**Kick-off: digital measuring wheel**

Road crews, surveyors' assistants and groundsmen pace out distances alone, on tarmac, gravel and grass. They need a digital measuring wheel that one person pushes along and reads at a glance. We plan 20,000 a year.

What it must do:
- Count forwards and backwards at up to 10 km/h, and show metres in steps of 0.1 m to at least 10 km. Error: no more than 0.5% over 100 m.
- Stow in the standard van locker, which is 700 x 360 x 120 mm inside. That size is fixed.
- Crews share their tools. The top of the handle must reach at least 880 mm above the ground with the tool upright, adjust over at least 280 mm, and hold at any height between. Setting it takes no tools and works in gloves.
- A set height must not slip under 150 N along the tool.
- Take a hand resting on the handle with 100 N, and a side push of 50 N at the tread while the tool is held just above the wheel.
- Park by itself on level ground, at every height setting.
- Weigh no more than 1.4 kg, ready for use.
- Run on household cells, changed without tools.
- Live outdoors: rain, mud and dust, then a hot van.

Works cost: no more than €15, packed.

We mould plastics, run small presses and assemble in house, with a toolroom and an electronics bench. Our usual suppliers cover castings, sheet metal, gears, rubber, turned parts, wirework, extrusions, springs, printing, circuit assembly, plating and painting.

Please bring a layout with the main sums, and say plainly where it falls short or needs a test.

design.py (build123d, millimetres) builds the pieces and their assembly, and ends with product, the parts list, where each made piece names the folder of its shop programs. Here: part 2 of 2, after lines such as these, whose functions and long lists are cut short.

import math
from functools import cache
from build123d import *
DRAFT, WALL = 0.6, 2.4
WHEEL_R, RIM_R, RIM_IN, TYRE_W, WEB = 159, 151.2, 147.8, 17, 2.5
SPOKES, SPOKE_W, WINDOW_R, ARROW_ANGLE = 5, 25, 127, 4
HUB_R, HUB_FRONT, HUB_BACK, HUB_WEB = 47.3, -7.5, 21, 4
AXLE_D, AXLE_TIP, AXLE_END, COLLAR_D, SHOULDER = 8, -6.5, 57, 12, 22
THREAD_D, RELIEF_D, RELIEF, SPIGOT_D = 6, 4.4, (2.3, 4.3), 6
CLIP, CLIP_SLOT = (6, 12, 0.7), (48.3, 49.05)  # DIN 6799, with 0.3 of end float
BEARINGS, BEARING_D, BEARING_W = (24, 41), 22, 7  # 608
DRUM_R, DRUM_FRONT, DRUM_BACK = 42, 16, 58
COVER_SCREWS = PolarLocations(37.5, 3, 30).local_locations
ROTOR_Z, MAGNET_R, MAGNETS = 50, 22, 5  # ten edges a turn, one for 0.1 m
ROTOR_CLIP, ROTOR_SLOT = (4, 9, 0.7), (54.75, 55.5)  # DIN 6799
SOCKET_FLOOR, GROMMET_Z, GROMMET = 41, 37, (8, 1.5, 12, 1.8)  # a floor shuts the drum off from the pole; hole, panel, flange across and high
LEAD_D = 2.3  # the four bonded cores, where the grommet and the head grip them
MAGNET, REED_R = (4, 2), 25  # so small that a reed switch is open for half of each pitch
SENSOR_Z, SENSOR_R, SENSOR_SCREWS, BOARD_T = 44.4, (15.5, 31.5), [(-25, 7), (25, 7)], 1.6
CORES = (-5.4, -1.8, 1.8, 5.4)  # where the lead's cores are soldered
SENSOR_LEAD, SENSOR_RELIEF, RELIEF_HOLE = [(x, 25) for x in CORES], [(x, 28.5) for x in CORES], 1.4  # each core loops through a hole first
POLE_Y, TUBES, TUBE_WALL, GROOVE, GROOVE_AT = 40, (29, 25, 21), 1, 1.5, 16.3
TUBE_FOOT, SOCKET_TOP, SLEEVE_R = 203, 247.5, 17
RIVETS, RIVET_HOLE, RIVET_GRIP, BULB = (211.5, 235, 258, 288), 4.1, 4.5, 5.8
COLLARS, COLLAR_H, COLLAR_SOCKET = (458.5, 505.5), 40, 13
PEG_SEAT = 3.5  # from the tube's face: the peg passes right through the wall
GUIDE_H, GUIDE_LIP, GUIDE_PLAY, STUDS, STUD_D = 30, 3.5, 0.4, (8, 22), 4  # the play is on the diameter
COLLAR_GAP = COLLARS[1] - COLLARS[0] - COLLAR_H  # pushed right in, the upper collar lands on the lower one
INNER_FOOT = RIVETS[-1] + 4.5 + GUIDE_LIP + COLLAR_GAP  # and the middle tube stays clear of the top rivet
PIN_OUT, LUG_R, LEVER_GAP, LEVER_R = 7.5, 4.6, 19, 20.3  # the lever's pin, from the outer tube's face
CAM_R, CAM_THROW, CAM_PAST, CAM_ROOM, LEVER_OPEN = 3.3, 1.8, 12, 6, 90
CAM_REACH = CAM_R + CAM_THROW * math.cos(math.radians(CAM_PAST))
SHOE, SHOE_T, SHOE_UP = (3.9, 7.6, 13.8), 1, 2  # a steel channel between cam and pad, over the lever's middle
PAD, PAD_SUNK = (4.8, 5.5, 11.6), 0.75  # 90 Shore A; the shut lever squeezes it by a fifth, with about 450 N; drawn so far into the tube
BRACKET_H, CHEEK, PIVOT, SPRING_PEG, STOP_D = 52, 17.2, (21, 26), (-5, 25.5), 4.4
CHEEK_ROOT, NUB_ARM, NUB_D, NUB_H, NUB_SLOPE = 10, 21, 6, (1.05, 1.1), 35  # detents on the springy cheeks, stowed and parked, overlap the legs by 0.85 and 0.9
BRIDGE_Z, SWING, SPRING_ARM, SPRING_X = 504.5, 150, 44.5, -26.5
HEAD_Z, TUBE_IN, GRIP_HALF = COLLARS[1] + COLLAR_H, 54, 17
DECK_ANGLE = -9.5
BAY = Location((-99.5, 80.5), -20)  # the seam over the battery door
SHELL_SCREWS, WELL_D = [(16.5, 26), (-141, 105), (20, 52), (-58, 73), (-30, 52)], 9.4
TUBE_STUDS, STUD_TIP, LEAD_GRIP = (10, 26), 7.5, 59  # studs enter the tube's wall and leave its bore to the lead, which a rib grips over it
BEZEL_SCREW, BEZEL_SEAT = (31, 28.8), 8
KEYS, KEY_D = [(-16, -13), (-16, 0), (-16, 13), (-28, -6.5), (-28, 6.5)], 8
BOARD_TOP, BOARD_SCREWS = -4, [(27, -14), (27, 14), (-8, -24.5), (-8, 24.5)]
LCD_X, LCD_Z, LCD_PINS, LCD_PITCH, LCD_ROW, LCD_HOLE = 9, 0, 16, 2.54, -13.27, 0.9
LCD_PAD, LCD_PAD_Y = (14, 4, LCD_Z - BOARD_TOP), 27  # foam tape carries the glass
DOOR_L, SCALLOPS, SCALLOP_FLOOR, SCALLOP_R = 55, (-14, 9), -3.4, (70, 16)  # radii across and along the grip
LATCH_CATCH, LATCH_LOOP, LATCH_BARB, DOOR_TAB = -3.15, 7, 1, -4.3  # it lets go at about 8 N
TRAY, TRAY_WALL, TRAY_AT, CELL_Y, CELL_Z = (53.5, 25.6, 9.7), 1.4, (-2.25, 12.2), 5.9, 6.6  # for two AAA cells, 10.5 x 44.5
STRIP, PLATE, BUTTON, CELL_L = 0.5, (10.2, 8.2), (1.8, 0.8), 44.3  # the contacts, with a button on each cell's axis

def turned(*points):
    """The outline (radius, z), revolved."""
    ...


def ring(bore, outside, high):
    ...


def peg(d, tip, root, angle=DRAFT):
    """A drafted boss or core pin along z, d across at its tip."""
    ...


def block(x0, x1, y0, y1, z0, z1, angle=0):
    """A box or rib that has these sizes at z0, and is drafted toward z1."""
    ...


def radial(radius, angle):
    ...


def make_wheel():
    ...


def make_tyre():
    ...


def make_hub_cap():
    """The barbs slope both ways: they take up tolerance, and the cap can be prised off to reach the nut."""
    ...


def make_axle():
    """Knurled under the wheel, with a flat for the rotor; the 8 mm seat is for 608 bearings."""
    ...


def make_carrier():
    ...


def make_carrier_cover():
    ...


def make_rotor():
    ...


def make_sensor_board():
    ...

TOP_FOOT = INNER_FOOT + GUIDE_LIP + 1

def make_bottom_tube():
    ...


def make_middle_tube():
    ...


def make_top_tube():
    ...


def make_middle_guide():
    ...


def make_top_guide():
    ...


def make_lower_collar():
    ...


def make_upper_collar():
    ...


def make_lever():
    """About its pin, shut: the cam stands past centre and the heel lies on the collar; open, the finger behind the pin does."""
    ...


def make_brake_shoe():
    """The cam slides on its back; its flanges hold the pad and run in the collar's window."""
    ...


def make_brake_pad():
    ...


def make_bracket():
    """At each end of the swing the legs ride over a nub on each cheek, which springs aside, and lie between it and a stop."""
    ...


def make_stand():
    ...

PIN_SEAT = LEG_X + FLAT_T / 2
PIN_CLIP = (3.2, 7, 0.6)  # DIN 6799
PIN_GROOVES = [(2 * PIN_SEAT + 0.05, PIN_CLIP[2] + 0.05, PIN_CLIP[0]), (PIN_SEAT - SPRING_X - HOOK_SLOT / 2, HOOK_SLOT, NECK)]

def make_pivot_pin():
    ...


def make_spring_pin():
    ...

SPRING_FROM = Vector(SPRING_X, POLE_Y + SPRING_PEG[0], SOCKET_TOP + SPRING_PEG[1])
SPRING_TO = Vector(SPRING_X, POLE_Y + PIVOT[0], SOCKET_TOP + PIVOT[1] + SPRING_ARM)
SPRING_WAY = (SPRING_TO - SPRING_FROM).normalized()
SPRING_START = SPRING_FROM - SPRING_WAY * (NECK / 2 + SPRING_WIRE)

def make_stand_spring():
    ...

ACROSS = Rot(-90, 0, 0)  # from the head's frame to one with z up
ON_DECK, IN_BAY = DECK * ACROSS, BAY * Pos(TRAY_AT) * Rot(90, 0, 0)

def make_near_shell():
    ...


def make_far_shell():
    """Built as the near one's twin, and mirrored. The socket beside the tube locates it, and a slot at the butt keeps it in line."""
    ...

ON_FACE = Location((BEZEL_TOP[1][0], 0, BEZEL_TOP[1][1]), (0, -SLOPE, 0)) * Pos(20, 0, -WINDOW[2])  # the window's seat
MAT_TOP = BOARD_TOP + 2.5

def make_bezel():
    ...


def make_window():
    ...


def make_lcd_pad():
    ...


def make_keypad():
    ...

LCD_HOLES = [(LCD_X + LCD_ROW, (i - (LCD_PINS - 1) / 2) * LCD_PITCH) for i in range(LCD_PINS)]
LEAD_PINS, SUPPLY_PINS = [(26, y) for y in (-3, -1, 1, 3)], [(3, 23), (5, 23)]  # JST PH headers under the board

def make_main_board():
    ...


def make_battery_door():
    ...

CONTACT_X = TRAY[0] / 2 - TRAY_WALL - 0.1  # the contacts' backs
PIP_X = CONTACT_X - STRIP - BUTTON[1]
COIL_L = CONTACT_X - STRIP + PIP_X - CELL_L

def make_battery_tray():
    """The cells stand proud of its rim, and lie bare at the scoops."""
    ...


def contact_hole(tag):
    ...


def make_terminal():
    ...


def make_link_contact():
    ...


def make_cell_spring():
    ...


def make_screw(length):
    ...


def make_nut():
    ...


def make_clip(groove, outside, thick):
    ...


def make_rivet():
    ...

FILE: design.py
def make_collar_peg():
    with BuildPart() as pin:
        add(turned((0, -5), (1.15, -5), (1.5, -4.7), (1.5, 0), (2.6, 0), (2.6, 1.8), (0, 1.8)))
        fillet(pin.edges().group_by(Axis.Z)[-1], 1.7)
    return pin.part


def make_grommet():
    """Its skin is pierced smaller than the lead, and seals on it."""
    hole, panel, across, high = GROMMET
    with BuildPart() as grommet:
        with Locations((0, 0, high / 2), (0, 0, -panel - high / 2)):
            Cylinder(across / 2, high)
        fillet(grommet.edges(), 0.7)
        add(peg(hole, 0, -panel, 0))
        add(peg(5, high - 0.8, -panel - high, 0), mode=Mode.SUBTRACT)
        Hole(LEAD_D / 2)
    return grommet.part


def make_cell():
    return turned((0, 0), (5.15, 0), (5.15, CELL_L - 1.2), (1.85, CELL_L - 1.2), (1.85, CELL_L), (0, CELL_L))


def make_lcd_glass():
    """Read with y up; the pins stand along its lower edge."""
    return block(-30, 30, -12, 12, 0, 1.3) + block(-30, 30, -9.5, 12, 1.3, 2.8)


def make_lcd_pins():
    with BuildPart() as pins:
        with Locations(*[(y, 0) for _, y in LCD_HOLES]):
            add([block(-0.3, 0.3, LCD_ROW - 0.15, LCD_ROW + 0.15, -7, 0), block(-0.3, 0.3, LCD_ROW - 0.15, -10.5, -0.3, 1.6)])
        add(make_lcd_glass(), mode=Mode.SUBTRACT)
    return pins.part


def make_lcd_digits():
    with BuildPart() as digits:
        with BuildSketch(Plane((0, 1.25, 2.8))):
            with GridLocations(9, 5.28, 6, 3):
                Rectangle(3.67, 1.44)
            with GridLocations(9, 6, 6, 2), GridLocations(5.31, 0, 2, 1):
                Rectangle(1.44, 5.7)
        extrude(amount=0.05)
    return digits.part


if __name__ == "__main__":
    hub = Plane((0, 0, WHEEL_R), x_dir=(-1, 0, 0), z_dir=(0, 1, 0)).location
    spun = hub * Rot(0, 0, 180 + ARROW_ANGLE)
    pole = Pos(0, POLE_Y, 0)
    head = pole * Location((0, 0, HEAD_Z), (90, 0, 0))
    deck, tray = head * ON_DECK, head * IN_BAY
    lcd = deck * Location((LCD_X, 0, LCD_Z), -90)
    levers = [Vector(-d / 2 - PIN_OUT, POLE_Y, z + COLLAR_H / 2) for d, z in zip(TUBES, COLLARS)]
    pivot = Vector(0, POLE_Y + PIVOT[0], SOCKET_TOP + PIVOT[1])
    pins = [Location(pivot + (PIN_SEAT, 0, z), (0, 90, 0)) for z in (0, SPRING_ARM)]
    terminals = [tray * Location((CONTACT_X, y, TRAY_WALL), (90, -90, 0)) for y in (CELL_Y, -CELL_Y)]  # plus, minus
    cells = [tray * Location((side * (PIP_X - CELL_L), side * CELL_Y, CELL_Z), (0, 90 * side, 0)) for side in (-1, 1)]
    flip, short, medium, long = Rot(180, 0, 0), make_screw(9.5), make_screw(13), make_screw(16)
    assembly = Compound(children=[
        spun * make_wheel(),  # Wheel-1
        spun * make_tyre(),  # Tyre-1
        spun * make_hub_cap(),  # Hub cap-1
        hub * make_axle(),  # Axle-1
        hub * Pos(0, 0, HUB_WEB - 1.6) * ring(6.4, 12, 1.6),  # Washer-1
        hub * Pos(0, 0, HUB_WEB - 1.6) * flip * make_nut(),  # Lock nut-1
        *[hub * Pos(0, 0, z) * ring(AXLE_D, 12.5, BEARING_W) for z in BEARINGS],  # Inner ring
        *[hub * Pos(0, 0, z) * ring(13, BEARING_D, BEARING_W) for z in BEARINGS],  # Outer ring
        hub * Pos(0, 0, CLIP_SLOT[0]) * make_clip(*CLIP),  # Axle clip-1
        hub * make_carrier(),  # Carrier-1
        hub * Location((0, SOCKET_FLOOR, GROMMET_Z), (-90, 0, 0)) * make_grommet(),  # Grommet-1
        hub * Pos(0, 0, DRUM_BACK) * make_carrier_cover(),  # Carrier cover-1
        *[hub * at * Pos(0, 0, DRUM_BACK + WALL) * short for at in COVER_SCREWS],  # Cover screw
        hub * Pos(0, 0, ROTOR_Z) * make_rotor(),  # Rotor-1
        hub * Pos(0, 0, ROTOR_SLOT[0]) * make_clip(*ROTOR_CLIP),  # Rotor clip-1
        *[hub * at * Pos(0, 0, ROTOR_Z) * peg(MAGNET[0], 0, MAGNET[1], 0) for at in PolarLocations(MAGNET_R, MAGNETS)],  # Magnet
        hub * Pos(0, 0, SENSOR_Z) * make_sensor_board(),  # Sensor board-1
        *[hub * Pos(*at, SENSOR_Z + BOARD_T) * short for at in SENSOR_SCREWS],  # Sensor screw
        pole * Pos(0, 0, TUBE_FOOT) * make_bottom_tube(),  # Bottom tube-1
        pole * Pos(0, 0, INNER_FOOT) * make_middle_tube(),  # Middle tube-1
        pole * Pos(0, 0, TOP_FOOT) * make_top_tube(),  # Top tube-1
        *[pole * Location((0, 0, INNER_FOOT), (90, a, 0)) * make_middle_guide() for a in (90, -90)],  # Middle guide
        *[pole * Location((0, 0, TOP_FOOT), (90, a, 0)) * make_top_guide() for a in (90, -90)],  # Top guide
        *[pole * Location((0, GROOVE + TUBE_WALL - RIVET_GRIP - TUBES[0] / 2, z), (90, 0, 0)) * make_rivet() for z in RIVETS],  # Rivet
        pole * Pos(0, 0, COLLARS[0]) * make_lower_collar(),  # Lower collar-1
        pole * Pos(0, 0, COLLARS[1]) * make_upper_collar(),  # Upper collar-1
        *[pole * Location((0, d / 2 + PEG_SEAT, z + COLLAR_SOCKET / 2), (-90, 0, 0)) * make_collar_peg() for d, z in zip(TUBES, COLLARS)],  # Collar peg
        *[Pos(at) * make_lever() for at in levers],  # Lever
        *[Pos(at - (0, 0, 18)) * ring(1.8, 3, 36) for at in levers],  # Lever pin
        *[Pos(at + (CAM_REACH, 0, SHOE_UP)) * make_brake_shoe() for at in levers],  # Brake shoe
        *[Pos(at + (PIN_OUT + (TUBES[0] - TUBES[1]) / 2 + PAD_SUNK - PAD[0], 0, SHOE_UP)) * make_brake_pad() for at in levers],  # Brake pad
        pole * Pos(0, 0, SOCKET_TOP) * make_bracket(),  # Bracket-1
        Location(pivot, (90, 0, 0)) * make_stand(),  # Stand-1
        pins[0] * make_pivot_pin(),  # Pivot pin-1
        pins[1] * make_spring_pin(),  # Spring pin-1
        *[at * Pos(0, 0, -PIN_GROOVES[0][0] - PIN_CLIP[2]) * make_clip(*PIN_CLIP) for at in pins],  # Pin clip
        Plane(SPRING_START, x_dir=SPRING_WAY.cross(Vector(1, 0, 0)), z_dir=SPRING_WAY) * make_stand_spring(),  # Stand spring-1
        head * Rot(0, 0, DECK_ANGLE) * make_near_shell(),  # Near shell-1
        head * Rot(0, 0, DECK_ANGLE) * make_far_shell(),  # Far shell-1
        *[head * Pos(*at, -4) * flip * medium for at in SHELL_SCREWS],  # Shell screw
        deck * make_bezel(),  # Bezel-1
        *[deck * Pos(BEZEL_SCREW[0], side * BEZEL_SCREW[1], -BEZEL_SEAT) * flip * long for side in (-1, 1)],  # Bezel screw
        deck * ON_FACE * make_window(),  # Window-1
        deck * make_keypad(),  # Keypad-1
        deck * Pos(0, 0, BOARD_TOP - BOARD_T) * make_main_board(),  # Main board-1
        *[deck * Pos(LCD_X, side * LCD_PAD_Y, BOARD_TOP) * make_lcd_pad() for side in (-1, 1)],  # LCD pad
        lcd * make_lcd_glass(),  # LCD glass-1
        lcd * make_lcd_pins(),  # LCD pins-1
        lcd * make_lcd_digits(),  # LCD digits-1
        *[deck * Pos(*at, BOARD_TOP - BOARD_T) * flip * short for at in BOARD_SCREWS],  # Board screw
        head * BAY * ACROSS * make_battery_door(),  # Battery door-1
        tray * make_battery_tray(),  # Battery tray-1
        *[at * make_terminal() for at in terminals],  # Terminal
        tray * Location((-CONTACT_X, 0, TRAY_WALL), (90, 90, 0)) * make_link_contact(),  # Link contact-1
        *[at * Pos(0, 0, -COIL_L) * make_cell_spring() for at in cells],  # Cell spring
        *[at * make_cell() for at in cells],  # Cell
    ])

    def made(material, finish, *names, **more):
        return {name: {"folder": name.lower().replace(" ", "_"), "material": material, "finish": finish, **more} for name in names}

    def copies(name, count, first=1):
        return [f"{name}-{n}" for n in range(first, first + count)]

    def way(frame, x, y, z):
        return (frame * Pos(x, y, z)).position - frame.position

    def spot(frame, *at):
        return (frame * Pos(*at)).position

    def put(names, direction, travel):
        return {"put": [names] if isinstance(names, str) else names, "from": direction, "travel": travel}

    up, down, front, back, left, right = (0, 0, 1), (0, 0, -1), (0, -1, 0), (0, 1, 0), (-1, 0, 0), (1, 0, 0)
    over, under, into_bay = way(deck, *up), way(deck, *down), way(tray, *up)

    def lead(n):
        """One of the four cores from the sensor board to its plug in the main board; they are bonded, and coiled over the rivets."""
        a, b = n // 2 - 0.5, n % 2 - 0.5
        coil = [(body, radial(5 + a, 120 * k) + (0, POLE_Y, z + 3 * k + b), radial(1, 120 * k + 90) + (0, 0, 0.3))
                for body, z in (("frame", 312), ("middle", 387), ("head", 462)) for k in range(24)]
        return [("frame", spot(hub, *SENSOR_LEAD[n], SENSOR_Z + BOARD_T), back), *[("frame", spot(hub, *SENSOR_RELIEF[n], SENSOR_Z + z), front) for z in (BOARD_T, 0)],
                ("frame", spot(hub, CORES[n] / 2, 24, GROMMET_Z + 3), front),  # a drip loop
                *[("frame", spot(hub, a, y, GROMMET_Z + b), up) for y in (SOCKET_FLOOR - 6, SOCKET_FLOOR + 4, INNER_FOOT - WHEEL_R - 8)], *coil,
                *[("head", spot(head, a, y, b), up) for y in (0, LEAD_GRIP - 2, LEAD_GRIP + 1)], ("head", spot(head, 12, LEAD_GRIP + 3 + a, b), right),
                *[("head", spot(deck, *LEAD_PINS[n], BOARD_TOP - BOARD_T - z), over) for z in (8, 0)]]

    def supply(n):
        """From a terminal's tag to its plug in the main board."""
        return [("head", spot(terminals[n], *contact_hole(True), 0), way(tray, *right)), ("head", spot(deck, -42, 6 - 12 * n, -10), way(deck, *right)),
                ("head", spot(deck, -8, 14 - 3 * n, -16), way(deck, 1, 1, 0)), *[("head", spot(deck, *SUPPLY_PINS[n], BOARD_TOP - BOARD_T - z), over) for z in (8, 0)]]

    cheeks = [("left cheek", -1), ("right cheek", 1)]
    display = ["LCD glass-1", "LCD pins-1", "LCD digits-1"]
    travels = [COLLARS[0] + COLLAR_SOCKET - INNER_FOOT - GUIDE_H, COLLARS[1] + COLLAR_SOCKET - TOP_FOOT - GUIDE_H]
    product = {
        "name": "Digital measuring wheel",
        "yearly": 20000,
        "pieces": {
            **made("ABS", "#ffb400 plastic", "Wheel", "Bezel"),
            **made("ABS", "black plastic", "Hub cap", "Carrier cover", "Near shell", "Far shell", "Battery door", "Battery tray", "Rotor"),
            **made("PA6-GF30", "black plastic", "Carrier", "Bracket", "Lower collar", "Upper collar", "Lever"),
            **made("acetal (POM)", "white plastic", "Middle guide", "Top guide"),
            **made("TPE", "black rubber", "Tyre"),
            **made("rubber NBR", "black rubber", "Brake pad"),
            **made("stainless steel 304", "stainless steel", "Brake shoe"),
            **made("silicone", "dark grey rubber", "Keypad"),
            **made("PC", "clear", "Window"),
            **made("foam", "black foam", "LCD pad"),
            **made("aluminium 6063-T6", "anodised aluminium", "Bottom tube", "Middle tube", "Top tube"),
            **made("free-cutting steel 11SMnPb30", "zinc steel", "Axle",
                   threads=[{"male": True, "d": THREAD_D, "pitch": 1, "from": [0, 0, AXLE_TIP], "to": [0, 0, RELIEF[0]]}]),
            **made("cold-heading steel C10C", "nickel", "Pivot pin", "Spring pin", "Stand"),
            **made("spring steel", "zinc steel", "Stand spring"),
            **made("steel DC01", "nickel", "Terminal", "Link contact"),
            **made("spring steel", "nickel", "Cell spring"),
            **made("FR4", "green plastic", "Sensor board", "Main board"),
            **{name: {"bought": "TAPPING 2.9x9.5"} for name in ("Cover screw", "Sensor screw", "Board screw")},
            "Shell screw": {"bought": "TAPPING 2.9x13"},
            "Bezel screw": {"bought": "TAPPING 2.9x16"},
            "Inner ring": {"bought": "BEARING 608"},  # sealed on both sides (2RS)
            "Outer ring": {"bought": "BEARING 608"},
            "Washer": {"bought": "ISO7089 M6"},
            "Lock nut": {"bought": "ISO7040 M6"},
            "Axle clip": {"bought": "DIN6799 6"},
            "Rotor clip": {"bought": "DIN6799 4"},
            "Grommet": {"bought": "rubber grommet, blind, for an 8 mm hole, 8 x 5, 1.5 mm panel", "material": "rubber", "finish": "black rubber", "grams": 0.52, "flexible": True},
            "Pin clip": {"bought": "DIN6799 3.2"},
            "Lever pin": {"bought": "coiled spring pin ISO 8750 3 x 36", "material": "spring steel", "finish": "blackened steel", "grams": 1.2},
            "Magnet": {"bought": "MAGNET 4x2"},
            "Cell": {"bought": "CELL AAA"},
            "Rivet": {"bought": "blind rivet 4 x 8, dome, aluminium, grip 3 to 5", "material": "aluminium AlMg3.5", "finish": "aluminium", "grams": 0.7, "set": True},
            "Collar peg": {"bought": "grooved pin 3 x 5, round head, steel, ISO 8746", "material": "mild steel", "finish": "zinc steel", "grams": 0.45},
            **{f"LCD {part}": {"bought": "segment LCD glass 6 digits, 16 pins at 2.54, commons on 1 to 4, 60 x 24", "material": material, "finish": finish, "grams": grams}
               for part, material, finish, grams in (("glass", "glass", "grey glass", 9.2), ("pins", "tinned bronze", "tin", 0.56), ("digits", "polariser film", "black", 0.01))},
        },
        "bodies": {
            "frame": ["Carrier-1", "Bottom tube-1"],
            "wheel": ["Wheel-1", "Tyre-1", "Hub cap-1", "Axle-1", "Washer-1", "Lock nut-1", "Axle clip-1", "Rotor-1", "Rotor clip-1", *copies("Inner ring", 2), *copies("Magnet", MAGNETS)],
            "middle": ["Middle tube-1", *copies("Middle guide", 2), "Upper collar-1", "Collar peg-2", "Lever pin-2", "Brake shoe-2", "Brake pad-2"],
            "head": ["Top tube-1", *copies("Top guide", 2), "Near shell-1", "Far shell-1", *copies("Shell screw", 5),
                     "Bezel-1", *copies("Bezel screw", 2), "Window-1", "Keypad-1", "Main board-1", *copies("LCD pad", 2), *display, *copies("Board screw", 4),
                     "Battery door-1", "Battery tray-1", *copies("Terminal", 2), "Link contact-1", *copies("Cell spring", 2), *copies("Cell", 2)],
            "lower lever": ["Lever-1"],
            "upper lever": ["Lever-2"],
            "stand": ["Stand-1", "Spring pin-1", "Pin clip-2"],
        },
        "joins": [
            ["Tyre-1", "Wheel-1", "overmould"], ["Hub cap-1", "Wheel-1", "snap"], ["Wheel-1", "Axle-1", "press"], ["Axle clip-1", "Axle-1", "snap"], ["Rotor clip-1", "Axle-1", "snap"],
            *[[magnet, "Rotor-1", "glue"] for magnet in copies("Magnet", MAGNETS)],
            *[[bearing, "Carrier-1", "press"] for bearing in copies("Outer ring", 2)], ["Grommet-1", "Carrier-1", "snap"],
            # a collar grips on its key and two straight ribs, not all round, and the peg carries the pull
            *[join for n, collar_copy, tube_copy in ((1, "Lower collar-1", "Bottom tube-1"), (2, "Upper collar-1", "Middle tube-1"))
              for join in ([collar_copy, tube_copy, "press"], [f"Collar peg-{n}", collar_copy, "press"], [f"Lever pin-{n}", collar_copy, "press"])],
            ["Pin clip-1", "Pivot pin-1", "snap"], ["Pin clip-2", "Spring pin-1", "snap"],
            ["Window-1", "Bezel-1", "glue"], ["LCD pins-1", "Main board-1", "solder"], ["LCD pins-1", "LCD glass-1", "glue"],
            ["LCD digits-1", "LCD glass-1", "glue"],
            *[[pad, part, "glue"] for pad in copies("LCD pad", 2) for part in ("Main board-1", "LCD glass-1")],
            ["Cell spring-1", "Terminal-2", "solder"], ["Cell spring-2", "Link contact-1", "solder"],
            *[["Battery door-1", f"{side} shell-1", "snap"] for side in ("Near", "Far")],
        ],
        "joints": [
            {"name": "wheel", "type": "hinge", "on": "frame", "moves": "wheel", "at": hub.position, "axis": back},
            {"name": "lower lever", "type": "hinge", "on": "frame", "moves": "lower lever", "at": levers[0], "axis": down, "range": [0, LEVER_OPEN],
             "holds_by": ["Lever-1", "Brake shoe-1"]},
            {"name": "middle", "type": "slide", "on": "frame", "moves": "middle", "at": (0, POLE_Y, COLLARS[0]), "axis": up, "range": [-COLLAR_GAP, travels[0]],
             "after": {"lower lever": LEVER_OPEN}, "holds_by": ["Brake pad-1", "Middle tube-1"]},  # once the lever is shut again
            {"name": "upper lever", "type": "hinge", "on": "middle", "moves": "upper lever", "at": levers[1], "axis": down, "range": [0, LEVER_OPEN],
             "holds_by": ["Lever-2", "Brake shoe-2"]},
            {"name": "head", "type": "slide", "on": "middle", "moves": "head", "at": (0, POLE_Y, COLLARS[1]), "axis": up, "range": [0, travels[1]],
             "after": {"upper lever": LEVER_OPEN}, "holds_by": ["Brake pad-2", "Top tube-1"]},
            {"name": "stand", "type": "hinge", "on": "frame", "moves": "stand", "at": pivot, "axis": left, "range": [0, SWING]},
        ],
        "stops": [{"joint": joint, "at": at, "between": pair} for joint, at, *pair in [
            ("lower lever", 0, "Lever-1", "Lower collar-1"), ("lower lever", LEVER_OPEN, "Lever-1", "Lower collar-1"),
            ("upper lever", 0, "Lever-2", "Upper collar-1"), ("upper lever", LEVER_OPEN, "Lever-2", "Upper collar-1"),
            ("middle", -COLLAR_GAP, "Upper collar-1", "Lower collar-1"), ("middle", travels[0], "Middle guide-1", "Lower collar-1"),
            ("head", 0, "Near shell-1", "Upper collar-1"), ("head", travels[1], "Top guide-1", "Upper collar-1"),
            ("stand", 0, "Stand-1", "left cheek"), ("stand", SWING, "Stand-1", "left cheek")]],
        "limbs": [{"name": f"key {n}", "of": "Keypad-1", "box": [(x - 4, y - 4, BOARD_TOP + 1), (x + 4, y + 4, 9)],
                   "at": spot(deck, x + 14, y, MAT_TOP), "axis": way(deck, *front), "range": [0, 2]} for n, (x, y) in enumerate(KEYS, 1)]
        + [{"name": name, "of": "Bracket-1", "box": [(side * 18 - 4, CHEEK_ROOT, -5), (side * 18 + 4, 45, BRACKET_H + 1)],
            "at": (side * 16, POLE_Y + CHEEK_ROOT, SOCKET_TOP + PIVOT[1]), "axis": (0, 0, side), "range": [0, 3]} for name, side in cheeks],
        "followers": [{"joint": name, "between": [name, "Stand-1"], "toward": -1} for name, _ in cheeks],
        "springs": [{"copy": "Stand spring-1", "from": ["frame", SPRING_FROM], "to": ["stand", SPRING_TO]}],
        "cables": [{"d": 1, "finish": f"{colour} plastic", "through": through}
                   for colour, through in zip(("red", "white", "yellow", "black", "red", "black"), [*map(lead, range(4)), supply(0), supply(1)])],
        "rolls": {"along": right, "wheels": [["wheel", "Tyre-1"]]},
        "stands": False,  # upright it is held; parked, it leans 15 degrees on the stand
        "spec": {"size": [2 * WHEEL_R, None, 665], "grams": 1100, "volts": 3,
                 "loads": [{"on": "Near shell-1", "newtons": 100, "way": down, "at": spot(head, -88, 107, 1)},  # the palm bears on both shells
                           {"on": "Wheel-1", "newtons": 50, "way": back, "at": (0, -TYRE_W / 2, WHEEL_R - RIM_R + 2)},
                           {"joint": "middle", "newtons": 150}, {"joint": "head", "newtons": 150}]},
        "order": [
            {"put": ["Top tube-1"]},
            put("Upper collar-1", down, 245), put("Top guide-1", right, 15), put("Top guide-2", left, 15), put("Middle tube-1", down, 220), put("Collar peg-2", back, 10),
            put("Lower collar-1", down, 205), put("Middle guide-1", right, 15), put("Middle guide-2", left, 15), put("Bottom tube-1", down, 180), put("Collar peg-1", back, 10),
            put(copies("Brake pad", 2), left, 20), put(copies("Brake shoe", 2), left, 20), put(copies("Lever", 2), left, 30), put("Lever pin-2", up, 40), put("Lever pin-1", down, 40),
            put("Bracket-1", down, 100),
            {"group": "hub", "steps": [
                {"put": ["Carrier-1"]}, put(["Inner ring-1", "Outer ring-1"], front, 10), put(["Inner ring-2", "Outer ring-2"], back, 20),
                put("Grommet-1", up, 55), put("Sensor board-1", back, 20), put(copies("Sensor screw", 2), back, 25)]},
            put("@hub", down, 50), put(copies("Rivet", 4), front, 12),
            put("Stand-1", back, 25), put(["Pivot pin-1", "Spring pin-1"], right, 55), put(copies("Pin clip", 2), down, 8), put("Stand spring-1", left, 12),
            put("Near shell-1", front, 40),
            {"group": "minus", "steps": [{"put": ["Terminal-2"]}, put("Cell spring-1", way(tray, *left), 5)]},
            {"group": "link", "steps": [{"put": ["Link contact-1"]}, put("Cell spring-2", way(tray, *right), 5)]},
            {"group": "tray", "steps": [{"put": ["Battery tray-1"]}, *[put(part, into_bay, 18) for part in ("Terminal-1", "@minus", "@link")]]},
            put("@tray", back, 30),
            {"group": "display", "steps": [
                {"put": ["Bezel-1"]}, put("Window-1", over, 5), put("Keypad-1", under, 15),
                {"group": "board", "steps": [{"put": ["Main board-1"]}, put(copies("LCD pad", 2), over, 5), put(display, over, 10)]},
                put("@board", under, 15), put(copies("Board screw", 4), under, 12)]},
            put("@display", back, 70), put("Far shell-1", back, 40), put(copies("Shell screw", 5), back, 45), put(copies("Bezel screw", 2), under, 40),
            put(copies("Cell", 2), into_bay, 25),
            {**put("Battery door-1", into_bay, 20), "turn": {"at": spot(head * BAY, -DOOR_L / 2, DOOR_TAB), "axis": back, "angle": 20}},
            {"group": "tyred wheel", "steps": [  # the axle is pressed into the wheel by its collar, away from the bearings
                {"put": ["Wheel-1"]}, {"put": ["Tyre-1"], "in_place": "poured"},  # it is injected round the rim
                put("Axle-1", back, 30), put("Washer-1", front, 15), put("Lock nut-1", front, 15), put("Hub cap-1", front, 20)]},
            put("@tyred wheel", front, 45), {"put": ["Axle clip-1"], "path": [(12, 0, 0), (0, 15, 0)]},
            {"group": "rotor", "steps": [{"put": ["Rotor-1"]}, put(copies("Magnet", MAGNETS), front, 5)]}, put("@rotor", back, 10),
            {"put": ["Rotor clip-1"], "path": [(9, 0, 0), (0, 8, 0)]}, put("Carrier cover-1", back, 5), put(copies("Cover screw", 3), back, 12),
        ],
        "show": [
            {"move": {"lower lever": LEVER_OPEN, "upper lever": LEVER_OPEN}, "seconds": 0.6},
            {"move": {"middle": travels[0], "head": travels[1]}, "seconds": 1.2},
            {"move": {"lower lever": 0, "upper lever": 0}, "seconds": 0.6},
            {"move": {"key 2": 2}, "seconds": 0.2}, {"move": {"key 2": 0}, "seconds": 0.2},
            {"move": {"roll": 1000}, "seconds": 2.4},
            {"move": {"stand": SWING}, "seconds": 1},
        ],
    }
